Hi, I'd like a flat, driverless delivery chassis in the catalogue: a low, four-wheeled electric base that university labs and small robot firms buy bare. They bolt their own box or cabinet on top with M6 screws and drive it from their own computer over CAN, or by radio. Today they lose months building such a base themselves. Plan on 100 a year at a list price of about 15,000 euros, so a build cost under 9,000, and no tooling that takes years to pay back.

It carries 80 kg on a flat deck of at least 1.1 x 0.55 m, no higher than 360 mm. Keep it under 1.7 m long over everything and about 75 kg empty. It has to get through an 800 mm doorway even in mid-turn, and turn in a radius of 1.75 m at its middle. We need 10 km/h, a 48 V system with about 700 W of drive power, and 25 km on a charge at walking pace, fully loaded. It climbs 1 in 12 ramps all day with the full load, a van's 20 degree loading ramp when empty and dry, and gets over a 50 mm edge. From full speed it stops within 3 m on wet paving. It must stop when it touches someone, hold itself when the power goes, and still be pushable by hand when it's dead. IP35. The user's computer needs 48 V and 12 V outlets that stay live through an emergency stop.

We're an ordinary small machinery maker: our own welding, machining, sheet work, 3D printing and assembly, with the usual suppliers for castings, mouldings, forgings, extrusions, rubber, plastics forming, coating, heat treatment and circuit boards.

## Design

**What the ramps, edges and doorways ask**

The pieces add up to about 86 kg: frame and bay 26, shell and bars 13, driven wheels with brakes 18, front wheels 7, suspension and steering 9, battery 8, electrics 5. With 80 kg on top, the loads follow from 166 kg, or 407 N a wheel. For shocks I take seven times that, 2.85 kN.

On a 1 in 12 ramp, two driven wheels of 130 mm radius need 166 × 9.81 × 0.083 × 0.065 = 8.8 N m each, and about 2 more for rolling. On 20 degrees, the empty chassis needs 19 N m each plus rolling. Holding 166 kg there takes 36 N m each.

**Steered front, driven rear**

Skid steering needs no linkage. But with 407 N on each tyre and friction of 0.7, scrubbing can take up to 285 N × 0.13 m = 37 N m a wheel, and it wants four motors. That spoils the cost aim. Two driven wheels with castors need only two motors, but a 260 mm castor wheel with 50 mm of trail sweeps a 360 mm circle. Two of those side by side take 720 mm, which leaves little of an 800 mm doorway. So the front wheels steer and the rear ones drive.

The wheels are 260 mm. A 200 mm wheel would allow a lower deck, but a 50 mm edge then meets it at 60 degrees instead of 52. Tyre and bump travel reach 260 + 27 = 287 mm. The splash liner's underside is at 306.5, and the deck comes out at 320.

**Keeping both motors on the ground**

Four wheels fixed to a stiff frame stand on three of them on uneven paving, and a driven wheel may be the one that lifts. All four are therefore sprung. The front has equal wishbones, 120 mm long and 80 apart, which keep the kingpins upright. The rear has 140 mm trailing arms.

One bought damper with a 35 N/mm spring serves all corners. The rear lever ratio is 95/140 × cos 20° = 0.64, so the wheel feels 35 × 0.64² = 14 N/mm, and the payload sinks it 196/14 = 14 mm. From the empty height, 26 mm of bump travel is there in front and 27 at the rear.

At shock load a rear damper sees 2.85/0.64 = 4.5 kN. Its upper eye bears on the middle of a sleeve that spans 72 mm, so the ten frame sleeves are hardened 420 stainless. The six in the forks span 48.2 mm and are 303.

**Wheels with the motor inside**

A central motor would need a differential and two jointed shafts, because the wheels move. Direct-drive hub motors need neither. Each gives 14 N m rated and 38 peak, and 204 rpm gives π × 0.26 × 204/60 = 2.78 m/s, or 10 km/h.

A fixed hollow axle carries the stator and lets the cable out through an 11 mm bore. At the trailing arm's clamp its lever is 71 mm: 2.85 kN makes 202 N m, and the section over the flats, about 517 mm³, sees 390 MPa. That asks for 42CrMo4, bought quenched and tempered, with a yield point of about 750; fatigue at the flats' sharp ends is to be worked out. The 6003 and 6004 bearings sit on both sides of the tyre's middle, so each carries about half the wheel load.

All four wheels share one rim. Turned from solid it would start as a 6.7 kg disc and end at about 1.5 kg. Sand casting needs only a pattern, and at 400 a year a die is hard to pay back.

**Steering by one crank**

A 100 W servo with a 100:1 gearbox turns a crank 28 degrees each way, and two tie rods pass it on. The inner wheel turns 30 degrees and the outer 22.5, which puts the turning radius at the chassis' middle near 1.57 m. If the wheels can't roll while they steer, each kingpin takes 0.7 × 407 × 0.055 = 16 N m. The sum of 31 lies between the servo's 25 rated and 45 peak.

**A cage of tube round a dry bay**

The frame is 25 × 25 × 1.5 mm square steel tube, sawn and welded, with upper and lower rails 195.5 mm apart between centres. Laser-cut 4 mm plates carry the pivots, and the welding jig pins them in line through their holes. An aluminium frame would be lighter, but welding softens it just where the pivots load it.

Between the axles lies a sheet-steel bay, 388 mm long. It can hardly be longer: the turned front tyre comes within 19 mm of its wall. Battery and electronics are two drawers in common runners, one to each side. The shell is 2 mm aluminium, laser cut and folded, so it needs no dies. Sixteen M6 deck screws double as payload mounts. The end fascias are vacuum formed on one shared tool, in ASA, which lets the radio through.

**Stopping without software**

Rubber contact edges run across both ends, 75 mm ahead of the fascias. A safety relay reads them and the stop button. It opens the contactor, the drivers' torque inputs and the brake leads. The brakes are spring applied, 45 N m each against the 36 needed. A latching lever lifts both through Bowden cables, so a dead chassis can be pushed. The outlets and the logic branch off ahead of the contactor and stay live.

**Leads, assembly and service**

Cables leave the bay through split glands and wall sockets, follow the rails and loop at the trailing arms. A driven wheel unplugs and comes off with its leads. The electronics drawer meets the frame's wiring in a docking connector, so it is wired on the bench.

The frame is welded, drilled, coated and fitted with its rivet nuts. Then come glands, frame harness and liners, steering, front corners, rear corners, fascias and bars, both drawers, and the shell last. Pulled 238 mm out, the battery clears the shell by about 30 mm and lifts off.

**Check against the brief**

- Payload 80 kg: not shown yet. Frame, welds and arms must be worked out at the shock load; a loaded run is to be tested.
- Deck: met, 1,300 × 620 mm, 320 high and about 323 over the screw heads.
- Length: met, 1,524 mm over the edges.
- Doorway: met driving straight. The body is 660 mm wide, and about 695 over the tyres at full lock. Missed in a tight turn: at full lock the chassis sweeps a path about 960 mm wide, and it needs a curve of at least 4 m radius to pass 800. Will a straight approach do for the buyer? Otherwise the rear wheels must steer too, and the body must get shorter: round 1.75 m the bar's corner, 729 mm ahead of the middle and 328 out, would still run at 2.20 m and the inner side at 1.42, which fills 780 of the 800 mm.
- Turning radius: met, about 1.57 m.
- Mass 75 kg: missed, about 86. Steel frame and braked wheels are the heavy items. Will the buyer accept that, plus the weight of the changes below?
- Speed: 10 km/h at the motors' rated 204 rpm, with nothing in hand; to be tested on a low battery. Drive power: missed, 2 × 300 = 600 of about 700 W at 48 V, as the other 100 W only steer. Will 600 do for the buyer? Otherwise the hub motors must give 350 W each.
- Range: to be tested. At 33 N of rolling drag, 60% efficiency, 40 W of electronics and 46 W to hold both brakes open, 25 km at 5 km/h takes about 810 of 960 Wh, which leaves little for the user's computer. Each scanner, at about 10 W, takes another 50 Wh of that. Two leave 50 Wh, or 10 W for the computer, so the battery must grow.
- 1 in 12 ramp: met for torque, 11 of 14 N m; the closed hubs' heat over a day is to be tested.
- 20 degree ramp, empty and dry: missed. The motors give the 20 N m for a short time, but the bars, 74 mm up and 397 mm past the axles, strike the foot of any ramp steeper than about 11 degrees. The bars must rise to at least 397 × tan 20° = 144 mm, and the skirts' ends, now 75 mm up and 285 mm past the axles, to 104 mm. There the bars' trays meet the fascias and the skirts' feet meet the end beams, so fascias and feet must change too. In the wet, the loaded rear wheels hold about 10 degrees nose down and 14 nose up.
- 50 mm edge: missed from standstill. Lifting the front axle takes 814 × tan 52° = 1,040 N, and the rear tyres grip with 570. About 20 mm works; 50 with a run-up is to be tested. If a run-up won't do for the buyer, the front wheels need motors too.
- Stop within 3 m: to be tested. Rear braking gives about 1.6 m/s² in the wet, so 2.4 m plus the brakes' closing time.
- Stop on touch: missed at the sides, which have no edge. At both ends a touch sets off the stop, but the edge gives only 14 mm, and in the wet even 0.2 m/s takes 0.2² / (2 × 1.6) = 12.5 mm plus the closing time, so near people the user must drive slower still. It also feels only what is 74 to 92 mm above the floor. Edges must be added along the sides, though 28 mm more width makes the doorway's curve 4.3 m. On the shell, their only place, they lie about 280 mm up and miss a foot beside a wheel. Their leads' way through the dock is to be worked out, and so are their inputs at the safety relay, which takes only two edges. So outdoor safety laser scanners must watch the sides as well as both ends, also under the raised bars, and stop the chassis before contact; their places and cost are to be worked out. A ramp looks like an obstacle to them: at 1 in 12 they need a shorter field and less speed, and on the van's ramp they must be muted at a crawl.
- Holding without power: met on the 1 in 12 ramp, wet or dry; on 20 degrees the tyres hold only nose up and in the dry. The control board stops it by its inclinometer at 10 degrees nose down and 14 nose up. Still to be added: from 14 to 20 it lets it go on only nose up, once the user confirms by CAN or radio, for each ramp anew, an empty deck and a dry ramp with nobody near; the grip on a van's metal ramp is to be tested first. Pushing by hand: met only with the front wheels left straight, against 33 N on the flat. The steering has no release, so the chassis tends to follow the curve in which the front wheels were left; it needs one at the crank.
- CAN, radio and live outlets: met, with 48 V 10 A and 12 V 1 A from ahead of the contactor.
- IP35: to be tested. The steering servo, outside the bay, has no rating and must be bought with one.
- Cost: not costed, and in danger; a priced parts list, with patterns and forming tool spread over 100 a year, must settle it. Two outdoor safety scanners alone usually take more than half of the 9,000 euros, and motors in the front wheels would spoil the aim as they do with skid steering. Two motors instead of four, one rim, one wishbone, one fascia tool and folded sheet serve it.

Other trade-offs: the steering has no brake, so without power only the gearbox's friction holds it; whether that keeps the course in a stop must be worked out, or the servo needs a brake. The tie rods are longer than the wishbones, which turns a front wheel by about 0.8 degrees at full bump. The trailing arms' polymer bushes carry the wheel's 104 mm offset, about 5 N/mm² at rest, and their wear will show as play.

**Not yet fit for people or van ramps**

The model that follows doesn't have the side edges, the scanners, the steering's release, a servo with an IP rating, the larger battery, the user's confirmation for steep ramps, or the raised bars and skirts with the fascias to suit. These, the open sums and the tests named above hold up its release; doorway, mass, drive power and 50 mm edge wait for the buyer's answers.

design.py (build123d, millimetres) builds the pieces and their assembly, and ends with product, the parts list, where each made piece names the folder of its shop programs. Its other words: bodies: what moves as one, the first standing still; joins: how the copies of a body hold; joints: a tree, each at 0 in the pose drawn; stops: copies that meet at the end of a range; loops: pins that close a linkage; couples: gears, screws, belts and cables; rolls: how it runs on the floor; springs: their two ends; cables: drawn only; order: each copy with the way it comes from, and how far; show: about six seconds of the product at work; along: threaded on before the wire is fixed; carries: the load of its use; yearly: how many are made in a year; spec: the ratings, loads, sizes and flows of such a product; drives: what moves each axis; tools: tool points with their payload. Part 1 of 4:

FILE: design.py
"""Flat drive-by-wire delivery chassis: two rear hub motors, Ackermann front steering, sprung on all four wheels.

The front is at -x, the left side at -y, and the origin lies on the floor under the middle of the deck.
"""

import math
from functools import cache

from build123d import *


ENDS = (-1, 1)  # front, rear
SIDES = (-1, 1)  # left, right
CORNERS = [(end, side) for end in ENDS for side in SIDES]
CLEAR = {3: 3.4, 4: 4.5, 5: 5.5, 6: 6.6}  # clearance holes for metric screws
CLINCH_HOLE = {3: 4.2, 5: 6.4}
FLOAT_HOLE = 7  # takes up the welded frame's error round an M5 or M6 screw
LEAD_IN = 0.5

# Shell and deck
LENGTH, WIDTH, DECK_Z = 1300, 660, 320
SHELL_T, SHOULDER, END_LIP, LIP_RELIEF = 2, 20, 12, 0.3
SKIRT_Z, ARCH_Z, NOTCH_Z = 75, 262, 278
ARCH_FOOT_X, ARCH_TOP_X, ARCH_R = 519, 489, 16
NOTCH_FOOT_X, NOTCH_TOP_X = 227, 195
SEAM_Y, SEAM_GAP, GROOVE_W, GROOVE_X = 118, 0.6, 12, 605
STRIP_T, STRIP_Y, STRIP_HOLE = 1.5, (96, 150), 16
CROSS_SEAM_X = NOTCH_TOP_X  # each side is in three sheets, which meet between the screws of a pair
BUTT_W, BUTT_Y = 46, (152, 304)  # the strap under each cross seam
END_X, BEARER_Y = 620, 255
FOOT_ROOT, FOOT_TIP, FOOT_R, FOOT_SLOT = 14, 16, 8, 13  # the flange that stays each skirt
END_SCREW_YS = (-BEARER_Y, -135, 135, BEARER_Y)
SIDE_SCREW_XS = (-230, -160, 160, 230)
DECK_SCREWS = [(end * END_X, y) for end in ENDS for y in END_SCREW_YS] + [(x, side * BEARER_Y) for side in SIDES for x in SIDE_SCREW_XS]

# Welded frame of square tube
TUBE, TUBE_WALL, TUBE_R, VENT = 25, 1.5, 2.5, 5
FRAME_BOTTOM, FRAME_TOP = 96, DECK_Z - SHELL_T - STRIP_T
LOW_Z, TOP_Z = FRAME_BOTTOM + TUBE / 2, FRAME_TOP - TUBE / 2
LOW_RAIL_Y, SILL_Y, TOP_RAIL_Y, END_POST_Y, BAY_X = 40, 285, 105, 140, 180
END_RAIL_X, END_RAIL_L, BAY_RAIL_L = (END_X + BAY_X) / 2, END_X - BAY_X - TUBE, 2 * BAY_X - TUBE
END_BEAM_L, SILL_BEAM_L, BAY_BEAM_L, BEARER_L = 560, 2 * SILL_Y + TUBE, 2 * BEARER_Y - TUBE, 490
POST_L = TOP_Z - LOW_Z - TUBE
PLATE_T, GROMMET_HOLE, DRIVER_NOTCH, TOWER_NOTCH = 4, 12, 18, 10
RIVET_NUT_D, RIVET_NUT_HEAD = 9, 1.5

# Battery bay
BAY_HALF_L, BAY_HALF_W = BAY_X + TUBE / 2, 316
WALL_T, WALL_FLANGE, WALL_FLANGE_TOP, FLOOR_T, FLOOR_LIP = 1.5, 26, 294, 1, 21
WALL_X, BAY_FOOT, BAY_HEAD = BAY_HALF_L + WALL_T, FRAME_BOTTOM - FLOOR_T, FRAME_TOP - TUBE
RIDGE_Z, ROOF_FALL, ROOF_LIP = BAY_HEAD - 1, 2, 31
COVER_T, COVER_Z, COVER_R = 2, (BAY_FOOT, 280), 6
COVER_SCREW_ZS, LIP_SCREW_X = (107, 268), 60
COVER_SCREWS = [(end * BAY_X, z) for end in ENDS for z in COVER_SCREW_ZS] + [(end * LIP_SCREW_X, z) for z in COVER_SCREW_ZS for end in ENDS]
GASKET_T, GASKET_GAP, GASKET_W, COVER_SPACER_D = 3, 2, 17, 10
COVER_Y = BAY_HALF_W + GASKET_GAP
GLAND_D, GLAND_Z, FRONT_GLAND_YS, REAR_GLAND_YS = 20, 245, (-50, 0, 50), (-82, 0, 82)
MOTOR_SOCKET, BRAKE_SOCKET = (45, GLAND_Z), (82, 205)  # on the rear wall, to each side
WALL_SOCKETS = [(side * y, z) for y, z in (MOTOR_SOCKET, BRAKE_SOCKET) for side in SIDES]
WALL_UNIT_FOOT = 3
LEVER_AT, LEVER_LEAN, LEVER_STUDS, LEVER_L, LEVER_SWING = (292, 150), 40, ((-35, 0), (-35, 38)), 100, 45  # the brakes' hand release, whose case leans toward the towers' windows
WALL_STUDS = [tuple(Vector(LEVER_AT) + Vector(stud).rotate(Axis.Z, LEVER_LEAN))[:2] for stud in LEVER_STUDS]
PORT_Z, PORT_HOLE = 225, 22.3
PORT_X = {"charge": -130, "main switch": -85, "48 V": 0, "user": 65, "reset": 130}

# Brake chopper, in the open air on the rear lower rails
CHOPPER, CHOPPER_X, CHOPPER_FINS, CHOPPER_FAN = (84, 160, 20), 535, (13, 1.6, 45), (80, 25)  # case; fins: count, thickness, height; fan: width, height
CHOPPER_STRAP, CHOPPER_SCREW_X, CHOPPER_SCREW_Y = (20, 90), 50, 15
CHOPPER_Z, CHOPPER_PLUGS = FRAME_BOTTOM + TUBE + PLATE_T, {"chopper": -70, "chopper switch": -52}

# Splash liners
LINER_T, LINER_R, LINER_Y, LINER_W, LINER_X = 2, 20, 270, 90, 200
LINER_SCREW_X, LINER_PILOT, LINER_RAMP, LINER_RISE = 216, 3.2, (255, 290), 17

# Fascias: depths count outward from the rim, heights from the floor
FASCIA_X, FASCIA_T, FASCIA_DRAFT = 634, 3, 3
FASCIA_W, FASCIA_Z, FASCIA_CORNERS = 634, (100, 307), (36, 24)
BROW_Z, BROW_DEPTH, BROW_SLOPE = 269, 53, 40
CHIN_Z, CHIN_DEPTH, CHIN_SLOPE = 116, 45, 45
FASCIA_EDGE_R, FASCIA_CREASE_R = 8, 12
RECESS_W, RECESS_Z, RECESS_R, RECESS_FLARE = 444, (146, 242), 12, (59, 22, 19)  # flare of the sides, sill and head
RECESS_FLOOR = END_X + TUBE / 2 + PLATE_T + FASCIA_T - FASCIA_X
STOP_Z, STOP_HOLE, STOP_SEAL_T, STOP_SEAL_SQUEEZED = 288, 22.3, 1, 0.8  # 22 mm panel fitting, IEC 60947-5-1
STOP_DEPTH = BROW_DEPTH - (STOP_Z - BROW_Z) * math.tan(math.radians(BROW_SLOPE))
LENS_W, LENS_H, LENS_T, LENS_Z, LENS_R, LENS_CHAMFER = 424, 38, 10, 217, 8, 2
LENS_SCREW_YS, LENS_SCREW_Z, INSERT_D, INSERT_L, INSERT_HOLE = (-190, -50, 50, 190), 207, 5, 6, 7.5
LAMP_Z, LAMP_POCKET, LAMP_POCKET_R, LAMP_HOLE, STRIP_SLEEVE = 225, (400, 12, 5), 4.5, 10, 5.6
ANTENNA, ANTENNA_Z, ANTENNA_FEED = (100, 20, 3), 170, 40

# Touch bars
BAR_NOSE_X, BAR_HALF_W, BAR_STRAIGHT, BAR_R, BAR_T = 762, 328, 150, 500, 18
BAR_DEPTH, BAR_TIP_X, EDGE_DEPTH, EDGE_R = 72, 672, 14, 5
BAR_WALL, BAR_SKIN, BAR_CORNER_R, BAR_NOTCH, BAR_CABLE_DROP = 4, 4, 7, 8, 7
BAR_TRAY_T, BAR_TRAY_X, BAR_TRAY_HALF_W = 4, 716, 240
BAR_STUD_X, BAR_STUD_YS = 706, (-200, -70, 70, 200)
BAR_TAIL_X, BAR_TAIL_EDGE, BAR_TAIL_ROOT = 555, 15, 170
BAR_TOP = FRAME_BOTTOM - BAR_TRAY_T
BAR_SCREWS = [(x, side * y) for x, y in ((END_X, END_SCREW_YS[2]), (BAR_TAIL_X, LOW_RAIL_Y)) for side in SIDES]
SKIRT_STAYS, STAY_L = [(END_X, side * BEARER_Y) for side in SIDES], BAR_TOP - SKIRT_Z - SHELL_T

# Wheels: axial sizes count outward from the middle of the tyre
TYRE_D, TYRE_W, TYRE_SHOULDER, TYRE_STRETCH = 260, 70, 15, 2.3
WHEELBASE, TRACK = 730, 540
AXLE_X, AXLE_Y, AXLE_Z = WHEELBASE / 2, TRACK / 2, TYRE_D / 2
RIM_SEAT_R, RIM_LIP_R, RIM_HALF_W, RIM_LIP_W = 106, 109, 33, 4
DISH_R, DISH_ROOT_R, WEB_HALF_T = 102, 100, 3
CAN_R, CAN_ROOT_R, CAN_BORE_R, CAN_HALF_W = 82, 83, 70, 22
COVER_PCD, COVER_SCREW_COUNT, RIM_TAP_DEPTH = 152, 6, 14
FLANGE_Z, CROWN_Z, CROWN_R, CROWN_FOOT_R = 27, 33, 52, 60
SPIGOT_Z, SPIGOT_R, SPIGOT_IN_R, ROOF_Z, ROOF_R = 19, CAN_BORE_R - 0.04, 64, 27.5, 50
OUTER_BEARING, OUTER_BEARING_Z, OUTER_BOSS_R, END_FLOAT = (17, 35, 10), 17, 24, 0.2  # 6003
INNER_BEARING, INNER_BEARING_Z, INNER_BOSS_R = (20, 42, 12), 12, 30  # 6004
SEAL, SEAL_Z, AXLE_HOLE = (20, 32, 5), 25, 22  # DIN 3760
DRIVE_PIN_D, DRIVE_PIN_PCD, DRIVE_PIN_DEPTH, DRIVE_PIN_COUNT = 5, 50, 7, 6

# Axles, motor and brake
SEAT_FIT, COLLAR_D, COLLAR_Z, STATOR_SEAT_D = 0.01, 26, -2, 22
SLIDE_FIT = 0.012  # g6: the bearings' turning outer rings are pressed, and their standing inner rings slide on
SHANK_D, SEAL_LEAD = 19, 2  # the seal's lip passes clear over the shank and its flats, and climbs a 14 degree cone
AXLE_TIP_Z = OUTER_BEARING_Z + OUTER_BEARING[2] - 0.5
KEY, KEY_Z, KEYWAY_DEPTH, KEY_FIT = (6, 6, 14), 7.5, 3.5, 0.03  # DIN 6885 A, in a P9 keyway
FLATS, FLATS_L, AXLE_LIP, CABLE_BORE, LEAD_HOLE, LEAD_HOLE_Z = 16, 51, 4.8, 11, 7.5, -7
MOTOR_CABLE_D, PHASE_D, LEAD_SLEEVE_BORE, LEAD_SLEEVE_R = 9, 2.7, 6.3, (5, 15)
STATOR_R, STACK_HALF, SLOTS, POLES, AIR_GAP = 63, 15, 27, 30, 0.6
BRAKE_D, BRAKE_L, BRAKE_GAP, BRAKE_PCD, BRAKE_PILOT = 138, 28, 4, 126, SHANK_D + 0.4
RELEASE_PIVOT, RELEASE_X, RELEASE_T, RELEASE_W, RELEASE_SWING = (71, 19), 107, 4, 10, 15
ARM_FACE_Z = -(CROWN_Z + BRAKE_GAP + BRAKE_L + PLATE_T)
STUB_D = 16

# Pivots and dampers
# Each pivot is a ground stainless sleeve, which an M8 screw clamps between two lugs; bushes and damper eyes turn on the sleeve.
PIN_D, PIN_PLAY, SLEEVE_BORE, SLEEVE_CHAMFER, PIVOT_HOLE = 12, 0.03, 8.2, 0.3, 8.4
BUSH_D, BUSH_L, BUSH_FLANGE, BUSH_FLANGE_D, BUSH_OVERSIZE = 14, 15, 1, 20, 0.06
ARM_W, FORK_GAP, LUG_GAP = 70, 48.2, 72
SPOT_D, SPOT_DEPTH = 20.5, 0.15  # the bushes' flanges lie sunk, which leaves 0.3 of end play on the sleeve
DAMPER_L, DAMPER_STROKE, DAMPER_SAG, EYE_W, EYE_D = 125, 18, 5, 24, 22  # as the empty chassis stands: 18 to the bump rubber, 5 to the rebound rubber
SPRING_D, SPRING_WIRE, SPRING_SEATS = 42, 5.5, (30, 105)  # seats count from the rod's eye
SPACER_D, SPACER_BORE = 16, PIN_D + 0.2
SHORT_SPACER_L, LONG_SPACER_L = (FORK_GAP - EYE_W) / 2 - 0.1, (LUG_GAP - EYE_W) / 2 - SPOT_DEPTH

# Front suspension
KINGPIN_Y, KINGPIN_D, KINGPIN_BUSH_D, KINGPIN_L, KINGPIN_FOOT = 215, 12, 14, 42, 8.5
KINGPIN_GROOVE_D, KINGPIN_GROOVE_W, KINGPIN_GROOVE_Z, PULL_TAP_DEPTH = 9, 6.4, 9, 12
KINGPIN_SCREW_Z = KINGPIN_FOOT + KINGPIN_GROOVE_Z
PIVOT_INSET, PIVOT_RISE = 27, 40
WISHBONE_L, WISHBONE_T, WISHBONE_HUB, WISHBONE_CORNER_R, WISHBONE_DAMPER = 120, 22, 14, 7, 88
INNER_PIVOT_Y = KINGPIN_Y - PIVOT_INSET - WISHBONE_L
FRONT_DAMPER_LEAN = 24
FRONT_DAMPER_FOOT = (INNER_PIVOT_Y + WISHBONE_DAMPER, AXLE_Z - PIVOT_RISE)
FRONT_DAMPER_HEAD = (FRONT_DAMPER_FOOT[0] - DAMPER_L * math.sin(math.radians(FRONT_DAMPER_LEAN)), FRONT_DAMPER_FOOT[1] + DAMPER_L * math.cos(math.radians(FRONT_DAMPER_LEAN)))
UPRIGHT_W, UPRIGHT_H, UPRIGHT_GAP, SPINE, EAR_R, EAR_TAPER, UPRIGHT_CORNER_R = 46, 102, 62.2, (24, 42), 13, 30, 4
KNUCKLE_W, KNUCKLE_H, KNUCKLE_FACE, KNUCKLE_BACK, KNUCKLE_CORNER_R = 32, 60, 18, 14, 6.5
STEER_ARM, STEER_ARM_T, STEER_ARM_EDGE, STEER_EYE_R = (75, 18), 12, 6, 11  # the ball lies behind and inboard of the kingpin
LOCK_SCREW_X, LOCK_SCREW_TIP = 16, 18.5  # meets the inner wheel's steering arm at 32 degrees
STUB_SHOULDER_Z = KINGPIN_Y + KNUCKLE_FACE - AXLE_Y
STUB_END_Z, STUB_SCREW_Z = KINGPIN_Y - KNUCKLE_BACK + 1 - AXLE_Y, KINGPIN_Y - AXLE_Y
CRANK_WINDOW, CABLE_WINDOW = (108, 127, 173), (140, 195, 272)  # width, sill, head

# Steering
STEER_RANGE = 28
SHELF_Z, SHELF_W = 174, 100
GEARBOX_PILOT, GEARBOX_PCD, GEARBOX_SHAFT, STEER_KEY = 40, 52, 14, (5, 5, 18)  # 60 mm planetary gearbox face
BALL_W, ROD_END_L, WASHER_T = 12, 36, 1.6  # ISO 12240-4 rod end M8
BALL_Z = AXLE_Z + (STEER_ARM_T + BALL_W) / 2 + WASHER_T
CRANK_Z, CRANK_T, CRANK_HUB_R, CRANK_BALL, CRANK_EYE_R = BALL_Z + BALL_W / 2 + WASHER_T, 19, 17, (70, 14), 10
ROD_D, ROD_THREAD_L, ROD_ENGAGED, ROD_FLATS, ROD_FLATS_L = 10, 24, 12, 8, 16
ROD_SPAN = math.hypot(STEER_ARM[0] - CRANK_BALL[0], KINGPIN_Y - STEER_ARM[1] - CRANK_BALL[1])
ROD_L = round(ROD_SPAN - 2 * (ROD_END_L - ROD_ENGAGED))
SENSOR_Z, SENSOR_W, SENSOR_H, SENSOR_HOLES = 131, 30, 12, 22
BRACKET_T, BRACKET_W, BRACKET_SCREW_Y, BRACKET_SCREW_Z = 2, 44, 15, 108

# Rear suspension
TRAIL_L, TRAIL_T, TRAIL_DROP, TRAIL_TAIL, TRAIL_DAMPER = 140, 26, 17, 26, 95
TRAIL_WINDOW, TRAIL_WINDOW_W, TRAIL_WINDOW_R = (24, 112), EYE_W + 0.4, 5.5
TRAIL_Y = AXLE_Y + ARM_FACE_Z - ARM_W / 2
TRAIL_PIVOT = (AXLE_X - TRAIL_L, AXLE_Z - TRAIL_DROP)
REAR_DAMPER_LEAN = 20
REAR_DAMPER_FOOT = (TRAIL_PIVOT[0] + TRAIL_DAMPER, TRAIL_PIVOT[1])
REAR_DAMPER_HEAD = (REAR_DAMPER_FOOT[0] - DAMPER_L * math.sin(math.radians(REAR_DAMPER_LEAN)), REAR_DAMPER_FOOT[1] + DAMPER_L * math.cos(math.radians(REAR_DAMPER_LEAN)))
REAR_PIN_L, REAR_PIN_SINK, REAR_PIN_HEAD_HOLE = 45, 7.5, 19
TOWER_YS = [side * (TRAIL_Y + way * (LUG_GAP + PLATE_T) / 2) for side in SIDES for way in (-1, 1)]
TOWER_WINDOW, TOWER_WINDOW_D = (WALL_X + 28, REAR_DAMPER_HEAD[1] + 8), 40
GROOVE_FIT, SADDLE_Z = SHANK_D + 0.05, 4  # the groove's walls rise so far past the axle's middle, and set the toe to 0.06 degrees
CAP_W, CAP_L, CAP_Z, CAP_SCREW_X, CAP_SCREW_PITCH, CAP_TAP_DEPTH = 48, 44, (SADDLE_Z + 1, 22), 17, 22, 22
REACTION_XS, REACTION_TAP_DEPTH = (-85, -105), 16
DOWEL_XS, DOWEL_D, DOWEL_L, DOWEL_DEPTH, DOWEL_PLAY = (0, -95), 5, 12, 9, 0.05  # from the axle; they locate the brake plate on the arm

# Battery and electronics
RUNNER_T, RUNNER_FOOT_X, RUNNER_WEB_X, RUNNER_HEAD_X = 1.5, 132, 161, 150  # the web's inner face, and the tips of both flanges
DRAWER_Y, DRAWER_LIP, DRAWER_PLAY = 293.5, 18, (1, 0.8)  # where a drawer's front bears; its play to each side and upward
SHELF_TOP = FRAME_BOTTOM + TUBE + RUNNER_T
RUNNER_TOP = SHELF_TOP + DRAWER_LIP + DRAWER_PLAY[1] + RUNNER_T
LUG_SCREW_X, STOP_SCREW_Z, DRAWER_SCREW_Z, LUG_EDGE, LUG_FOOT_X = 158.5, 152, 172, 8.5, 188
FRONT_HALF_W, FRONT_TOP, GRIP, GRIP_Z = 143, 190, (90, 26), 157
BATTERY, BATTERY_Y = (290, 140, 125), -192.5
TRAY_T, TRAY_END_Y, WING_L, STRAP_W, STRAP_X, STRAP_STUD_Y = 2, -10, 45, 30, 60, BATTERY[1] / 2 + 14
PAD_T, PAD_SQUEEZED, PAD_W, PAD_Y = 4, 3, 20, BATTERY[1] / 2 - 15
PANEL_T, PANEL_END_Y = 3, -2
PANEL_TOP = SHELF_TOP + PANEL_T
# The dock: a plug on the electronics drawer's back, and its socket on a bridge across the runners
DOCK, DOCK_Z, DOCK_GAP, DOCK_NOSE, DOCK_PIN = (236, 30, 40), 166, 0.5, (196, 12, 24), (6, 20)  # each half: width, depth, height
DOCK_SCREW_X, DOCK_TAP_DEPTH, DOCK_PITCH, BACK_HALF_W, BRIDGE_HALF_L, BRIDGE_FOOT = 108, 9, (21, 14), 125, 158, 28
DOCK_PLUG_Y = PANEL_END_Y - 2 * PANEL_T  # the back of each half
DOCK_SOCKET_Y, DOCK_TOP = DOCK_PLUG_Y - 2 * DOCK[1] - DOCK_GAP, DOCK_Z + DOCK[2] / 2
BOARD, BOARD_R, BOARD_HOLES, BOARD_AT, STANDOFF_L = (120, 80, 2), 3, (110, 70), (88, 192), 10
BOARD_Z = SHELF_TOP + STANDOFF_L
BOARD_PLUGS = {  # connector: pin 1 on the board
    "supply": (-43, 30), "user": (-22, 30), "radio": (4, 30), "can": (32, 30),
    "sensor": (-44, -30), "front lamp": (-22, -30), "safety": (2, -30), "rear lamp": (36, -30),
}
# Bought units on the electronics plate: size, and plugs or terminals on the lid. Two ears stand out along x.
WHEEL_DRIVER = ((110, 70, 32), {"supply": (-35, -18), "motor": (35, -18), "safety": (35, 18), "can in": (-35, 18), "can out": (0, 18)})
STEER_DRIVER = ((80, 56, 28), {"supply": (25, -14), "motor": (-25, -14), "can in": (0, 14), "can out": (-25, 14)})
CONVERTER = ((74, 40, 28), {"plus": (-26, 0), "minus": (0, 0), "out": (26, 0)})
CONTACTOR = ((56, 44, 56), {"in": (-18, 10), "out": (18, 10), "coil": (0, -12)})
FUSE_BLOCK = ((60, 36, 26), {"main in": (-20, -9), "main out": (20, -9), "logic out": (-20, 9), "outlet out": (20, 9)})
BUS_BLOCK = ((160, 26, 22), {name: (20 * k - 70, 0) for k, name in enumerate(("battery", "contactor", "left", "right", "steering", "converter", "outlet", "chopper"))})
RADIO = ((30, 50, 14), {"out": (0, 16), "front": (0, 0), "rear": (0, -16)})
SAFETY_RELAY = ((110, 46, 36), {name: (20 * k - 40, y) for y, row in ((-13, ("front bar", "rear bar", "stop", "left brake", "right brake")), (13, ("left driver", "right driver", "board", "reset", "contactor")))
                                for k, name in enumerate(row)} | {"lever": (30, 0), "chopper switch": (-30, 0)})
UNITS = {  # middle on the plate
    "left driver": (WHEEL_DRIVER, (-76, 114)), "right driver": (WHEEL_DRIVER, (76, 114)), "steering driver": (STEER_DRIVER, (-92, 180)),
    "converter": (CONVERTER, (-90, 24)), "contactor": (CONTACTOR, (100, 258)), "fuse": (FUSE_BLOCK, (-100, 244)),
    "bus": (BUS_BLOCK, (0, 63)), "radio": (RADIO, (-6, 190)), "safety": (SAFETY_RELAY, (45, 24)),
}
EAR, EAR_T, PLUG_H = 6, 3, 10
UNIT_STUDS = [(x + way * (unit[0][0] / 2 + EAR), y) for unit, (x, y) in UNITS.values() for way in (-1, 1)]
STANDOFFS = [(BOARD_AT[0] + end * BOARD_HOLES[0] / 2, BOARD_AT[1] + side * BOARD_HOLES[1] / 2) for end, side in CORNERS]

UP = (Align.CENTER, Align.CENTER, Align.MIN)
DOWN = (Align.CENTER, Align.CENTER, Align.MAX)


def half_section(points, rounds=()):
    """The sketch of a round piece: corners as (radius, height), and (corner, fillet radius) pairs."""
    with BuildSketch(Plane.XZ) as section:
        Polygon(*points, align=None)
        for corner, radius in rounds:
            fillet(section.vertices().sort_by_distance((*corner, 0))[0], radius)
    return section.sketch


def folded(plane, points, thickness, radius=None):
    """The sketch of bent sheet along a middle line; the inside radius is one thickness unless given."""
    with BuildSketch(plane) as section:
        with BuildLine():
            FilletPolyline(*points, radius=(radius or thickness) + thickness / 2)
        trace(line_width=thickness)
    return section.sketch


def circles(plane, centres, diameter):
    with BuildSketch(plane) as holes:
        with Locations(*centres):
            Circle(diameter / 2)
    return holes.sketch


def on_circle(pcd, count, start=0):
    return [(pcd / 2 * math.cos(a), pcd / 2 * math.sin(a)) for a in (math.radians(start + 360 * k / count) for k in range(count))]


def mouths(part, diameter, axis):
    """The round edges of that diameter at the two ends of a piece, for lead-in chamfers."""
    rims = part.edges().filter_by(GeomType.CIRCLE).filter_by(lambda edge: abs(2 * edge.radius - diameter) < 0.001).group_by(axis)
    return rims[0] + rims[-1]


# ---------------------------------------------------------------- frame


def square_tube(length, top_holes=(), bottom_holes=(), side_holes=()):
    """Tube along x; holes are (x, diameter) through one wall, the side being +y. Those for rivet nuts are countersunk."""
    with BuildPart() as tube:
        with BuildSketch(Plane.YZ):
            RectangleRounded(TUBE, TUBE, TUBE_R)
            RectangleRounded(TUBE - 2 * TUBE_WALL, TUBE - 2 * TUBE_WALL, TUBE_R - TUBE_WALL, mode=Mode.SUBTRACT)
        extrude(amount=length / 2, both=True)
        for plane, holes, way in ((Plane.XY, top_holes, 1), (Plane.XY, bottom_holes, -1), (Plane.XZ, side_holes, -1)):
            for x, diameter in holes:
                extrude(circles(plane, [(x, 0)], diameter), amount=way * TUBE, mode=Mode.SUBTRACT)
                if diameter == RIVET_NUT_D:
                    with Locations(Plane((x, 0, way * TUBE / 2), z_dir=(0, 0, way))):
                        CounterSinkHole(diameter / 2, diameter / 2 + LEAD_IN, TUBE_WALL, 90)
    return tube.part


@cache
def make_end_rail():
    return square_tube(END_RAIL_L, bottom_holes=[(0, VENT), (BAR_TAIL_X - END_RAIL_X, RIVET_NUT_D)])


@cache
def make_bay_rail():
    return square_tube(BAY_RAIL_L, top_holes=[(0, VENT)])


@cache
def make_end_beam():
    return square_tube(END_BEAM_L, top_holes=[(y, RIVET_NUT_D) for y in END_SCREW_YS], side_holes=[(side * LINER_Y, LINER_PILOT) for side in SIDES])


@cache
def make_sill_beam():
    return square_tube(SILL_BEAM_L)


@cache
def make_bay_beam():
    return square_tube(BAY_BEAM_L, bottom_holes=[(0, VENT)])


@cache
def make_deck_bearer():
    return square_tube(BEARER_L, top_holes=[(x, RIVET_NUT_D) for x in SIDE_SCREW_XS], bottom_holes=[(end * LINER_SCREW_X, LINER_PILOT) for end in ENDS])


@cache
def make_post():
    return square_tube(POST_L, bottom_holes=[(0, VENT)])


BULKHEAD_PINS = [(side * y, z) for side in SIDES for y, z in ((INNER_PIVOT_Y, AXLE_Z - PIVOT_RISE), (INNER_PIVOT_Y, AXLE_Z + PIVOT_RISE), FRONT_DAMPER_HEAD)]
BRACKET_SCREWS = [(side * BRACKET_SCREW_Y, BRACKET_SCREW_Z) for side in SIDES]


@cache
def make_bulkhead():
    """Straddles the lower rails, props the upper ones, and carries both wishbones and the damper of each side."""
    foot, flank, head = AXLE_Z - PIVOT_RISE - 15, INNER_PIVOT_Y + 16, TOP_RAIL_Y + 18
    inside, outside, roof = LOW_RAIL_Y - TUBE / 2 - 0.2, LOW_RAIL_Y + TUBE / 2 + 0.2, FRAME_BOTTOM + TUBE
    half = [(inside, FRAME_BOTTOM - 4), (inside, roof), (outside, roof), (outside, foot), (flank, foot), (flank, 160), (head, 190), (head, FRAME_TOP - TUBE)]
    with BuildPart() as bulkhead:
        with BuildSketch() as plate:
            Polygon(*half, *[(-y, z) for y, z in reversed(half)], align=None)
            fillet(plate.vertices().filter_by(lambda v: abs(v.X) > outside + 1 and v.Y < 200), 12)
            for width, sill, top in (CRANK_WINDOW, CABLE_WINDOW):
                with Locations((0, (sill + top) / 2)):
                    RectangleRounded(width, top - sill, 6, mode=Mode.SUBTRACT)
            for centres, diameter in ((BULKHEAD_PINS, PIVOT_HOLE), (BRACKET_SCREWS, 4), ([(0, BRACKET_SCREW_Z)], GROMMET_HOLE)):
                with Locations(*centres):
                    Circle(diameter / 2, mode=Mode.SUBTRACT)
        extrude(amount=PLATE_T)
    return bulkhead.part


@cache
def make_steering_shelf():
    with BuildPart() as shelf:
        with BuildSketch():
            Rectangle(LUG_GAP, SHELF_W)
            Circle(GEARBOX_PILOT / 2 + 0.15, mode=Mode.SUBTRACT)
            with PolarLocations(GEARBOX_PCD / 2, 4, start_angle=45):
                Circle(CLEAR[5] / 2, mode=Mode.SUBTRACT)
        extrude(amount=PLATE_T)
    return shelf.part


@cache
def make_tower():
    """Its two toes reach through the bay's rear wall and are welded to sill beam and bay beam; a pair carries a trailing arm and its damper."""
    (pivot_x, pivot_z), (head_x, head_z), lug = TRAIL_PIVOT, REAR_DAMPER_HEAD, 17
    toes = [(BAY_HALF_L, FRAME_TOP - 1), (BAY_HALF_L, BAY_HEAD), (WALL_X, BAY_HEAD), (WALL_X, FRAME_BOTTOM + TUBE), (BAY_HALF_L, FRAME_BOTTOM + TUBE), (BAY_HALF_L, FRAME_BOTTOM)]
    with BuildPart() as tower:
        with BuildSketch() as plate:
            Polygon((pivot_x + lug, FRAME_BOTTOM), (pivot_x + lug, pivot_z + lug), (pivot_x, 160), (pivot_x, 185),
                    (head_x + lug, head_z - lug), (head_x + lug, head_z + 10), (WALL_X + 14, FRAME_TOP - 1), *toes, align=None)
            fillet(plate.vertices().filter_by(lambda v: v.X > WALL_X + 1), 14)
            with Locations(TRAIL_PIVOT, REAR_DAMPER_HEAD):
                Circle(PIVOT_HOLE / 2, mode=Mode.SUBTRACT)
            with Locations(TOWER_WINDOW):
                Circle(TOWER_WINDOW_D / 2, mode=Mode.SUBTRACT)
        extrude(amount=PLATE_T)
    return tower.part


@cache
def make_fascia_rail():
    """Two notches let a driver through to the front dampers' upper screws."""
    with BuildPart() as rail:
        with BuildSketch():
            RectangleRounded(LENS_W - 16, LENS_H, 5)
            with Locations(*[(y, LENS_SCREW_Z - LENS_Z) for y in LENS_SCREW_YS]):
                Circle(CLEAR[4] / 2, mode=Mode.SUBTRACT)
            with Locations((0, LAMP_Z - LENS_Z)):
                Circle(GROMMET_HOLE / 2, mode=Mode.SUBTRACT)
            with Locations(*[(side * FRONT_DAMPER_HEAD[0], FRONT_DAMPER_HEAD[1] - LENS_Z - DRIVER_NOTCH / 2) for side in SIDES]):
                SlotCenterToCenter(DRIVER_NOTCH, DRIVER_NOTCH, rotation=90, mode=Mode.SUBTRACT)
        extrude(amount=PLATE_T)
    return rail.part


CHOPPER_STRAP_HOLES = [(0, side * CHOPPER_SCREW_Y) for side in SIDES]


@cache
def make_chopper_strap():
    """Lies across both lower rails; its M5 holes are between them."""
    with BuildPart() as strap:
        with BuildSketch():
            RectangleRounded(*CHOPPER_STRAP, 2)
            with Locations(*CHOPPER_STRAP_HOLES):
                Circle(2.5, mode=Mode.SUBTRACT)
        extrude(amount=PLATE_T)
    return strap.part


# ---------------------------------------------------------------- bay


LIP_HALF_L = WALL_X - WALL_FLANGE - 0.5  # floor and roof have a lip on each side, which carries the cover's gasket and two of its nuts


@cache
def make_bay_floor():
    edge, under = BAY_HALF_W - FLOOR_T / 2, FLOOR_T / 2
    with BuildPart() as floor:
        Box(2 * BAY_HALF_L, 2 * (BAY_HALF_W - 3), FLOOR_T, align=UP)
        extrude(folded(Plane.YZ, [(-edge, FLOOR_LIP), (-edge, under), (edge, under), (edge, FLOOR_LIP)], FLOOR_T), amount=LIP_HALF_L, both=True)
        extrude(circles(Plane.XZ, [(end * LIP_SCREW_X, COVER_SCREW_ZS[0] - BAY_FOOT) for end in ENDS], CLINCH_HOLE[5]), amount=BAY_HALF_W, both=True, mode=Mode.SUBTRACT)
    return floor.part


@cache
def make_bay_roof():
    """Drawn upside down. It falls from a ridge to both sides, 4 to 10 clear under the top rails and bearers, so that what leaks through the deck runs off."""
    edge, eave = BAY_HALF_W - FLOOR_T / 2, BAY_HALF_W - 3
    slope = lambda y: (y, FLOOR_T / 2 + abs(y) * math.tan(math.radians(ROOF_FALL)))
    with BuildPart() as roof:
        extrude(folded(Plane.YZ, [(-edge, ROOF_LIP), slope(-edge), slope(0), slope(edge), (edge, ROOF_LIP)], FLOOR_T), amount=BAY_HALF_L, both=True)
        with GridLocations(2 * (LIP_HALF_L + TUBE), 2 * (eave + TUBE), 2, 2):
            Box(2 * TUBE, 2 * TUBE, ROOF_LIP, align=UP, mode=Mode.SUBTRACT)  # corners, for the walls' flanges
        with GridLocations(2 * BAY_X, 2 * BEARER_Y, 2, 2):
            Box(TUBE + 0.8, TUBE + 0.8, ROOF_LIP, align=UP, mode=Mode.SUBTRACT)  # notches for the posts
        extrude(circles(Plane.XZ, [(end * LIP_SCREW_X, RIDGE_Z - COVER_SCREW_ZS[1]) for end in ENDS], CLINCH_HOLE[5]), amount=BAY_HALF_W, both=True, mode=Mode.SUBTRACT)
    return roof.part


def end_wall(gland_ys, sockets=()):
    """Closes one end of the bay; x = 0 is its inner face. The rails pass through notches, and the flanges carry the covers."""
    edge, middle = BAY_HALF_W - WALL_T / 2, WALL_T / 2
    tip, notch = WALL_T - WALL_FLANGE, TUBE + 0.8
    head = [(BAY_HALF_W - 6, WALL_FLANGE_TOP), (BAY_HALF_W - 6 - SHOULDER, FRAME_TOP)]
    with BuildPart() as wall:
        extrude(folded(Plane.XY.offset(BAY_FOOT), [(tip, -edge), (middle, -edge), (middle, edge), (tip, edge)], WALL_T), amount=WALL_FLANGE_TOP - BAY_FOOT, dir=(0, 0, 1))
        with BuildSketch(Plane.YZ):
            Polygon(*head, *[(-y, z) for y, z in reversed(head)], align=None)
        extrude(amount=WALL_T)
        with BuildSketch(Plane.YZ):
            with Locations(*[(side * y, TOP_Z + 1) for side in SIDES for y in (TOP_RAIL_Y, BEARER_Y)], *[(side * LOW_RAIL_Y, LOW_Z - 1) for side in SIDES]):
                Rectangle(notch, notch + 2)
            with Locations(*[(y, GLAND_Z) for y in gland_ys], *sockets):
                Circle(GLAND_D / 2 + 0.25)
        extrude(amount=WALL_T, mode=Mode.SUBTRACT)
        extrude(circles(Plane.XZ, [(x - BAY_HALF_L, z) for x, z in COVER_SCREWS if x == BAY_X], CLINCH_HOLE[5]), amount=BAY_HALF_W, both=True, mode=Mode.SUBTRACT)
    return wall.part


@cache
def make_bay_wall():
    return end_wall(FRONT_GLAND_YS)


@cache
def make_rear_wall():
    """Notched so that the towers are welded to the tubes behind it; it carries the motors' and brakes' sockets and the release lever."""
    with BuildPart() as wall:
        add(end_wall(REAR_GLAND_YS, WALL_SOCKETS))
        with BuildSketch(Plane.YZ):
            with Locations(*[(y, z) for y in TOWER_YS for z in (LOW_Z - 1, TOP_Z + 1)]):
                Rectangle(TOWER_NOTCH, TUBE + 2.4)
            with Locations(*WALL_STUDS):
                Circle(2.5)  # flush M5 studs
        extrude(amount=WALL_T, mode=Mode.SUBTRACT)
    return wall.part


@cache
def make_runner():
    """A channel across the whole bay; both drawers slide on its foot, and its head keeps them from tipping."""
    web, foot, head = RUNNER_WEB_X + RUNNER_T / 2, SHELF_TOP - RUNNER_T / 2, RUNNER_TOP - RUNNER_T / 2
    with BuildPart() as runner:
        extrude(folded(Plane.XZ, [(RUNNER_FOOT_X, foot), (web, foot), (web, head), (RUNNER_HEAD_X, head)], RUNNER_T), amount=DRAWER_Y, both=True)
    return runner.part


DOCK_SCREWS = [(end * DOCK_SCREW_X, DOCK_Z) for end in ENDS]


@cache
def make_dock_bridge():
    """An angle on the heads of both runners, which carries the dock's socket; the battery tray's tail passes under it."""
    back, foot = DOCK_SOCKET_Y - RUNNER_T / 2, RUNNER_TOP + RUNNER_T / 2
    with BuildPart() as bridge:
        extrude(folded(Plane.YZ, [(DOCK_SOCKET_Y + BRIDGE_FOOT, foot), (back, foot), (back, DOCK_Z + 12)], RUNNER_T), amount=BRIDGE_HALF_L, both=True)
        extrude(circles(Plane.XZ, DOCK_SCREWS, FLOAT_HOLE), amount=-2 * back, mode=Mode.SUBTRACT)
    return bridge.part


LUG_SCREWS = [(LUG_SCREW_X, STOP_SCREW_Z), (LUG_SCREW_X, DRAWER_SCREW_Z)]


@cache
def make_drawer_lug():
    """Stands on the sill beam and reaches over the runner's mouth; its two M5 holes face the opening."""
    foot, throat, chin, top = FRAME_BOTTOM + TUBE, RUNNER_WEB_X + RUNNER_T + 3, RUNNER_TOP + 0.5, DRAWER_SCREW_Z + LUG_EDGE
    tip, nape = LUG_SCREW_X - LUG_EDGE, LUG_SCREW_X + LUG_EDGE
    with BuildPart() as lug:
        with BuildSketch() as plate:
            Polygon((throat, foot), (LUG_FOOT_X, foot), (LUG_FOOT_X, chin), (nape, top), (tip, top), (tip, chin), (throat, chin), align=None)
            fillet(plate.vertices().filter_by(lambda v: v.Y > foot + 1), 3)
            with Locations(*LUG_SCREWS):
                Circle(2.5, mode=Mode.SUBTRACT)
        extrude(amount=PLATE_T)
    return lug.part


def bay_cover(ports):
    with BuildPart() as cover:
        with BuildSketch():
            with Locations((0, sum(COVER_Z) / 2)):
                RectangleRounded(2 * WALL_X, COVER_Z[1] - COVER_Z[0], COVER_R)
            with Locations(*COVER_SCREWS):
                Circle(FLOAT_HOLE / 2, mode=Mode.SUBTRACT)
            for x in ports:
                with Locations((-x, PORT_Z)):
                    Circle(PORT_HOLE / 2, mode=Mode.SUBTRACT)
        extrude(amount=COVER_T)
    return cover.part


@cache
def make_battery_cover():
    return bay_cover([])


@cache
def make_connector_cover():
    return bay_cover(PORT_X.values())


@cache
def make_cover_gasket():
    """A closed frame of sponge rubber on the walls' flanges and both lips, drawn unsqueezed; spacers in its holes stop the cover."""
    width, height = 2 * BAY_X, COVER_SCREW_ZS[1] - COVER_SCREW_ZS[0]
    with BuildPart() as gasket:
        with BuildSketch():
            with Locations((0, sum(COVER_SCREW_ZS) / 2)):
                RectangleRounded(width + GASKET_W, height + GASKET_W, 5)
                RectangleRounded(width - GASKET_W, height - GASKET_W, 3, mode=Mode.SUBTRACT)
            with Locations(*COVER_SCREWS):
                Circle(COVER_SPACER_D / 2, mode=Mode.SUBTRACT)
        extrude(amount=GASKET_T)
    return gasket.part


@cache
def make_splash_liner():
    """Roofs the wheel, clear of the tyre at full bump, and shields the back of the fascia; holed alike for left and right."""
    roof, back = FRAME_TOP - TUBE - LINER_T / 2, END_X - TUBE / 2 - LINER_T / 2
    with BuildPart() as liner:
        extrude(folded(Plane.XZ, [(LINER_X, roof), (LINER_RAMP[0], roof), (LINER_RAMP[1], roof + LINER_RISE), (back, roof + LINER_RISE), (back, FRAME_BOTTOM)], LINER_T, LINER_R), amount=LINER_W / 2, both=True)
        extrude(circles(Plane.XY, [(LINER_SCREW_X, side * (LINER_Y - BEARER_Y)) for side in SIDES], CLEAR[4]), amount=DECK_Z, mode=Mode.SUBTRACT)
        extrude(circles(Plane.YZ, [(0, LOW_Z)], CLEAR[4]), amount=END_X, mode=Mode.SUBTRACT)
    return liner.part


# ---------------------------------------------------------------- shell


def end_lips(start, finish, mitred):
    """The lips that turn in at both ends of one flat of the shell. start and finish: (y, z) on the outside; mitred: which of the two is cut back for its neighbour."""
    across = Vector(0, finish[0] - start[0], finish[1] - start[1])
    flat = Plane(origin=(0, *start), x_dir=(1, 0, 0), z_dir=across.normalized())
    root, middle, width = 2 * SHELL_T, SHELL_T / 2, across.length
    cut = [(END_LIP - root) * math.tan(math.radians(22.5)) if corner else 0 for corner in mitred]
    with BuildPart() as lips:
        for end in ENDS:
            extrude(folded(flat, [(end * (LENGTH / 2 - root - 1), middle), (end * (LENGTH / 2 - middle), middle), (end * (LENGTH / 2 - middle), END_LIP)], SHELL_T), amount=width, dir=flat.z_dir)
        with BuildSketch(Plane(origin=flat.origin, x_dir=flat.y_dir, z_dir=(1, 0, 0))):
            Polygon((-1, 0), (root, 0), (END_LIP, cut[0]), (END_LIP, width - cut[1]), (root, width), (-1, width), align=None)
        extrude(amount=LENGTH, both=True, mode=Mode.INTERSECT)
    return lips.part


@cache
def shell_side():
    """Outer deck strip, shoulder and skirts of the whole right side; turned round, it is the left one. Each skirt's foot is folded in and screwed to a stay."""
    side, seam, middle, hem = WIDTH / 2, SEAM_Y + SEAM_GAP / 2, SHELL_T / 2, SKIRT_Z + 2 * SHELL_T
    shift, reach = middle * math.tan(math.radians(22.5)), LENGTH / 2 - 2 * SHELL_T
    bend, slant = 2 * SHELL_T * math.tan(math.radians(22.5)) + LIP_RELIEF, math.sqrt(0.5)
    arch = [(ARCH_FOOT_X, SKIRT_Z), (ARCH_FOOT_X, hem), (ARCH_TOP_X, ARCH_Z), (NOTCH_FOOT_X, ARCH_Z), (NOTCH_TOP_X, NOTCH_Z)]
    root, toe = side - FOOT_ROOT, BEARER_Y - FOOT_TIP
    with BuildPart() as shell:
        section = [(seam, DECK_Z - middle), (side - SHOULDER - shift, DECK_Z - middle), (side - middle, DECK_Z - SHOULDER - shift), (side - middle, SKIRT_Z + middle), (root, SKIRT_Z + middle)]
        extrude(folded(Plane.YZ, section, SHELL_T), amount=reach, both=True)
        add(end_lips((seam, DECK_Z), (side - SHOULDER - bend, DECK_Z), (False, True)))
        add(end_lips((side - SHOULDER + bend * slant, DECK_Z - bend * slant), (side - bend * slant, DECK_Z - SHOULDER + bend * slant), (True, True)))
        add(end_lips((side, DECK_Z - SHOULDER - bend), (side, hem + LIP_RELIEF), (True, False)))
        with BuildSketch(Plane.XZ.offset(-side)) as opening:
            Polygon(*arch, *[(-x, z) for x, z in reversed(arch)], align=None)
            fillet(opening.vertices().filter_by(lambda v: v.Y > hem + 1), ARCH_R)
        extrude(amount=FOOT_ROOT, mode=Mode.SUBTRACT)
        with BuildSketch(Plane.XY.offset(SKIRT_Z)) as feet:
            Polygon((reach, root), (ARCH_FOOT_X, root), (END_X - FOOT_TIP, toe), (END_X + FOOT_TIP, toe), align=None)
            fillet(feet.vertices().group_by(Axis.Y)[0], FOOT_R)
            with Locations((END_X, BEARER_Y)):
                SlotOverall(FOOT_SLOT, FLOAT_HOLE, rotation=90, mode=Mode.SUBTRACT)
            mirror(about=Plane.YZ)
        extrude(amount=SHELL_T, dir=(0, 0, 1))
        with BuildSketch(Plane.XY.offset(DECK_Z)):
            with Locations((0, SEAM_Y)):
                SlotOverall(2 * GROOVE_X, GROOVE_W)
            with Locations(*[(x, y) for x, y in DECK_SCREWS if y > 0]):
                Circle(FLOAT_HOLE / 2)
        extrude(amount=-SHELL_T, mode=Mode.SUBTRACT)
    return shell.part


@cache
def make_side_shell():
    """The middle sheet of a side, over the bay."""
    with BuildPart() as shell:
        add(shell_side())
        Box(2 * CROSS_SEAM_X - SEAM_GAP, 2 * WIDTH, 2 * DECK_Z, align=UP, mode=Mode.INTERSECT)
    return shell.part


@cache
def make_corner_shell():
    """The sheet over the rear right wheel; turned round, over the front left one."""
    with BuildPart() as shell:
        add(shell_side())
        split(bisect_by=Plane.YZ.offset(CROSS_SEAM_X + SEAM_GAP / 2))
    return shell.part


@cache
def make_mirrored_corner_shell():
    with BuildPart() as shell:
        add(make_corner_shell())
        mirror(about=Plane.YZ, mode=Mode.REPLACE)
    return shell.part


@cache
def make_butt_strap():
    """Spot welded under an end of the side shell. It closes the cross seam, and carries both sheets on bearer, bay beam and wall."""
    with BuildPart() as strap:
        with BuildSketch():
            with Locations((0, sum(BUTT_Y) / 2)):
                RectangleRounded(BUTT_W, BUTT_Y[1] - BUTT_Y[0], 3)
        extrude(amount=STRIP_T)
    return strap.part


@cache
def make_deck_panel():
    tip, middle = (LENGTH - SHELL_T) / 2, -SHELL_T / 2
    with BuildPart() as panel:
        extrude(folded(Plane.XZ, [(-tip, -END_LIP), (-tip, middle), (tip, middle), (tip, -END_LIP)], SHELL_T), amount=SEAM_Y - SEAM_GAP / 2, both=True)
        with BuildSketch():
            with Locations(*[(0, side * SEAM_Y) for side in SIDES]):
                SlotOverall(2 * GROOVE_X, GROOVE_W)
        extrude(amount=-SHELL_T, mode=Mode.SUBTRACT)
    return panel.part


@cache
def make_seam_strip():
    """Floor of a deck groove: spot welded under the middle panel, hooked over two rivet nuts and caught under the shells."""
    with BuildPart() as strip:
        with BuildSketch():
            with Locations((0, sum(STRIP_Y) / 2)):
                RectangleRounded(2 * END_X + TUBE + 4, STRIP_Y[1] - STRIP_Y[0], 3)
            with Locations(*[(end * END_X, END_SCREW_YS[2]) for end in ENDS]):
                Circle(STRIP_HOLE / 2, mode=Mode.SUBTRACT)
        extrude(amount=STRIP_T)
    return strip.part


# ---------------------------------------------------------------- fascias and bars


def rounded_frame(depth, width, low, high, radii):
    with BuildSketch(Plane.XY.offset(depth)) as frame:
        with Locations((0, (low + high) / 2)):
            Rectangle(width, high - low)
        fillet(frame.vertices().group_by(Axis.Y)[0], radii[0])
        fillet(frame.vertices().group_by(Axis.Y)[-1], radii[1])
    return frame.sketch


@cache
def fascia_form(inset, skirt=0):
    """The solid form of a fascia, smaller all round by inset, and running on by skirt behind the rim. x is across, y up and z outward."""
    grow, reach = skirt * math.tan(math.radians(FASCIA_DRAFT)) - inset, BROW_DEPTH + 7
    flares = [math.tan(math.radians(angle)) for angle in RECESS_FLARE]
    with BuildPart() as recess:
        sections = []
        for depth in (RECESS_FLOOR - inset, reach):
            side, sill, head = (flare * (depth - RECESS_FLOOR) + inset * math.hypot(1, flare) for flare in flares)
            sections.append(rounded_frame(depth, RECESS_W + 2 * side, RECESS_Z[0] - sill, RECESS_Z[1] + head, (RECESS_R + inset,) * 2))
        loft(sections, ruled=True)
        fillet(recess.faces().sort_by(Axis.Z)[0].edges(), 2 + inset)
    with BuildPart() as form:
        extrude(rounded_frame(-skirt, FASCIA_W + 2 * grow, FASCIA_Z[0] - grow, FASCIA_Z[1] + grow, [r + grow for r in FASCIA_CORNERS]), amount=reach + skirt, taper=FASCIA_DRAFT)
        with BuildSketch(Plane.YZ) as profile:
            brow, chin = (100 * math.tan(math.radians(slope)) for slope in (BROW_SLOPE, CHIN_SLOPE))
            Polygon((CHIN_Z - 100, -100), (BROW_Z + 100, -100), (BROW_Z + 100, BROW_DEPTH - brow), (BROW_Z, BROW_DEPTH), (CHIN_Z, CHIN_DEPTH), (CHIN_Z - 100, CHIN_DEPTH - chin), align=None)
            fillet(profile.vertices().filter_by_position(Axis.Y, 0, reach), FASCIA_CREASE_R)
            if inset:
                offset(amount=-inset, kind=Kind.INTERSECTION)
        extrude(amount=FASCIA_W, both=True, mode=Mode.INTERSECT)
        front = form.faces().filter_by(lambda face: face.normal_at().Z > 0.3)
        fillet([edge for edge in front.edges() if sum(edge in face.edges() for face in front) == 1], FASCIA_EDGE_R - inset)
        add(recess.part, mode=Mode.SUBTRACT)
        mouth = form.faces().filter_by(GeomType.PLANE).filter_by(lambda face: len(face.inner_wires()) == 1)[0]
        fillet(mouth.inner_wires()[0].edges(), 4 - inset)
    return form.part


STOP_SEAT = Plane(origin=(0, STOP_Z, STOP_DEPTH), x_dir=(1, 0, 0), z_dir=(0, math.sin(math.radians(BROW_SLOPE)), math.cos(math.radians(BROW_SLOPE))))


@cache
def make_front_fascia():
    with BuildPart() as fascia:
        add(fascia_form(0))
        add(fascia_form(FASCIA_T), mode=Mode.SUBTRACT)
        extrude(circles(Plane.XY, [(y, LENS_SCREW_Z) for y in LENS_SCREW_YS], CLEAR[4]), amount=RECESS_FLOOR + 1, mode=Mode.SUBTRACT)
        extrude(circles(Plane.XY, [(0, LAMP_Z)], LAMP_HOLE), amount=RECESS_FLOOR + 1, mode=Mode.SUBTRACT)
    return fascia.part


@cache
def make_rear_fascia():
    with BuildPart() as fascia:
        add(make_front_fascia())
        extrude(circles(STOP_SEAT, [(0, 0)], STOP_HOLE), amount=FASCIA_T + 1, both=True, mode=Mode.SUBTRACT)
    return fascia.part

@cache
def make_lamp_lens():
    """Covers the LED strip, and is the nut plate that clamps the fascia to its rail."""
    with BuildPart() as lens:
        with BuildSketch():
            RectangleRounded(LENS_W, LENS_H, LENS_R)
        extrude(amount=LENS_T)
        chamfer(lens.faces().sort_by(Axis.Z)[-1].edges(), LENS_CHAMFER)
        with BuildSketch():
            with Locations((0, LAMP_Z - LENS_Z)):
                RectangleRounded(LAMP_POCKET[0], LAMP_POCKET[1], LAMP_POCKET_R)
        extrude(amount=LAMP_POCKET[2], mode=Mode.SUBTRACT)
        extrude(circles(Plane.XY, [(y, LENS_SCREW_Z - LENS_Z) for y in LENS_SCREW_YS], INSERT_D), amount=INSERT_HOLE, mode=Mode.SUBTRACT)
    return lens.part


def bar_plan(setback):
    """The bar from above, its front set back from the nose, which is at x = 0: straight in the middle and swept back at both ends."""
    radius, back, tip = BAR_R - setback, -BAR_DEPTH, BAR_TIP_X - BAR_NOSE_X
    swept = math.sqrt(radius ** 2 - (BAR_HALF_W - BAR_STRAIGHT) ** 2) - BAR_R
    with BuildSketch() as plan:
        with BuildLine():
            Line((-setback, -BAR_STRAIGHT), (-setback, BAR_STRAIGHT))
            RadiusArc((-setback, BAR_STRAIGHT), (swept, BAR_HALF_W), -radius)
            Polyline((swept, BAR_HALF_W), (tip, BAR_HALF_W), (back, BAR_TRAY_HALF_W), (back, -BAR_TRAY_HALF_W), (tip, -BAR_HALF_W), (swept, -BAR_HALF_W))
            RadiusArc((swept, -BAR_HALF_W), (-setback, -BAR_STRAIGHT), -radius)
        make_face()
        fillet(plan.vertices().filter_by(lambda v: v.X < tip + 0.1), 12)
        fillet(plan.vertices().filter_by(lambda v: abs(abs(v.Y) - BAR_TRAY_HALF_W) < 0.1), 100)
    return plan.sketch


def bar_pocket():
    with BuildSketch() as pocket:
        add(bar_plan(EDGE_DEPTH))
        offset(amount=-BAR_WALL, kind=Kind.INTERSECTION)
        fillet(pocket.vertices().filter_by(lambda v: abs(v.Y) > BAR_HALF_W - BAR_WALL - 0.1 and v.X > -BAR_DEPTH + 5), BAR_CORNER_R)
    return pocket.sketch


@cache
def make_touch_bar():
    """Carrier of the safety edge, pocketed from below."""
    with BuildPart() as bar:
        extrude(bar_plan(EDGE_DEPTH), amount=BAR_T)
        extrude(bar_pocket(), amount=BAR_T - BAR_SKIN, mode=Mode.SUBTRACT)
        Box(4 * BAR_DEPTH, BAR_NOTCH, BAR_T - BAR_SKIN, align=UP, mode=Mode.SUBTRACT)  # way for the edge's cable
        extrude(circles(Plane.XY, [(BAR_STUD_X - BAR_NOSE_X, y) for y in BAR_STUD_YS], CLEAR[5]), amount=BAR_T, mode=Mode.SUBTRACT)
    return bar.part


@cache
def make_bar_tray():
    """Lies flat under the end beam; its tail is screwed to both lower rails, and takes the moment of a foot or a kerb."""
    half = [(BAR_TAIL_X - BAR_TAIL_EDGE, LOW_RAIL_Y + 2 * BAR_TAIL_EDGE), (END_X - TUBE / 2, BAR_TAIL_ROOT), (END_X - TUBE / 2, END_BEAM_L / 2 - 10), (END_X + TUBE / 2, END_BEAM_L / 2 - 10),
            (LENGTH / 2 + 10, BAR_TRAY_HALF_W), (BAR_TRAY_X, BAR_TRAY_HALF_W)]
    with BuildPart() as tray:
        with BuildSketch() as plate:
            Polygon(*[(x, -y) for x, y in half], *reversed(half), align=None)
            fillet(plate.vertices(), 8)
            with Locations(*BAR_SCREWS, *SKIRT_STAYS):
                Circle(FLOAT_HOLE / 2, mode=Mode.SUBTRACT)
            with Locations(*[(BAR_STUD_X, y) for y in BAR_STUD_YS]):
                Circle(2.5, mode=Mode.SUBTRACT)  # flush M5 studs
        extrude(amount=BAR_TRAY_T)
    return tray.part


# ---------------------------------------------------------------- wheels

RIM_DISH = [(DISH_R, RIM_HALF_W), (DISH_ROOT_R, WEB_HALF_T), (CAN_ROOT_R, WEB_HALF_T), (CAN_R, CAN_HALF_W)]
RIM_FILLET = 4


@cache
def make_rim():
    """Tyre barrel and motor can, joined by a web; the same on both faces."""
    lip = RIM_HALF_W - RIM_LIP_W
    half = [(RIM_SEAT_R, lip - (RIM_LIP_R - RIM_SEAT_R)), (RIM_LIP_R, lip), (RIM_LIP_R, RIM_HALF_W), *RIM_DISH, (CAN_BORE_R + LEAD_IN, CAN_HALF_W), (CAN_BORE_R, CAN_HALF_W - LEAD_IN)]
    roots = [((r, way * WEB_HALF_T), RIM_FILLET) for r in (DISH_ROOT_R, CAN_ROOT_R) for way in (-1, 1)]
    with BuildPart() as rim:
        revolve(half_section(half + [(r, -z) for r, z in reversed(half)], roots), Axis.Z)
        for way in (-1, 1):
            extrude(circles(Plane.XY.offset(way * CAN_HALF_W), on_circle(COVER_PCD, COVER_SCREW_COUNT), 5), amount=-way * RIM_TAP_DEPTH, mode=Mode.SUBTRACT)
    return rim.part


COVER_FACE = [(CROWN_R, CROWN_Z), (CROWN_FOOT_R, FLANGE_Z), (CAN_R - 1, FLANGE_Z), (CAN_R, FLANGE_Z - 1)]
COVER_SPIGOT = [(CAN_R, CAN_HALF_W), (SPIGOT_R, CAN_HALF_W), (SPIGOT_R, SPIGOT_Z + LEAD_IN), (SPIGOT_R - LEAD_IN, SPIGOT_Z)]
COVER_HOLLOW = [(SPIGOT_IN_R, SPIGOT_Z), (SPIGOT_IN_R - 1, CAN_HALF_W - 1), (ROOF_R, ROOF_Z)]
OUTER_BOSS = [(OUTER_BOSS_R + 1, ROOF_Z), (OUTER_BOSS_R, OUTER_BEARING_Z)]
INNER_BOSS = [(INNER_BOSS_R + 2.5, ROOF_Z), (INNER_BOSS_R + 2.2, SPIGOT_Z), (INNER_BOSS_R, SPIGOT_Z), (INNER_BOSS_R, INNER_BEARING_Z + LEAD_IN), (INNER_BOSS_R - LEAD_IN, INNER_BEARING_Z)]


def bearing_seat(bearing, mouth, relief_r, end_float=0):
    """N7 seat with a lead-in, and a relief behind it so that the shoulder bears on the outer ring only."""
    radius, floor = bearing[1] / 2 - SEAT_FIT, mouth + bearing[2] + end_float
    return [(radius + LEAD_IN, mouth), (radius, mouth + LEAD_IN), (radius, floor), (relief_r, floor), (relief_r, floor + 1)]


OUTER_BORE = bearing_seat(OUTER_BEARING, OUTER_BEARING_Z, 15, END_FLOAT) + [(0, OUTER_BEARING_Z + OUTER_BEARING[2] + END_FLOAT + 1)]
INNER_BORE = bearing_seat(INNER_BEARING, INNER_BEARING_Z, 18) + [
    (SEAL[1] / 2 + LEAD_IN, SEAL_Z), (SEAL[1] / 2, SEAL_Z + LEAD_IN), (SEAL[1] / 2, SEAL_Z + SEAL[2]), (AXLE_HOLE / 2, SEAL_Z + SEAL[2]), (AXLE_HOLE / 2, CROWN_Z)]


@cache
def make_outer_cover():
    with BuildPart() as cover:
        revolve(half_section([(0, CROWN_Z), *COVER_FACE, *COVER_SPIGOT, *COVER_HOLLOW, *OUTER_BOSS, *OUTER_BORE], [(OUTER_BOSS[0], 3), (COVER_HOLLOW[-1], 8)]), Axis.Z)
        extrude(circles(Plane.XY, on_circle(COVER_PCD, COVER_SCREW_COUNT), CLEAR[5]), amount=CROWN_Z, mode=Mode.SUBTRACT)
    return cover.part
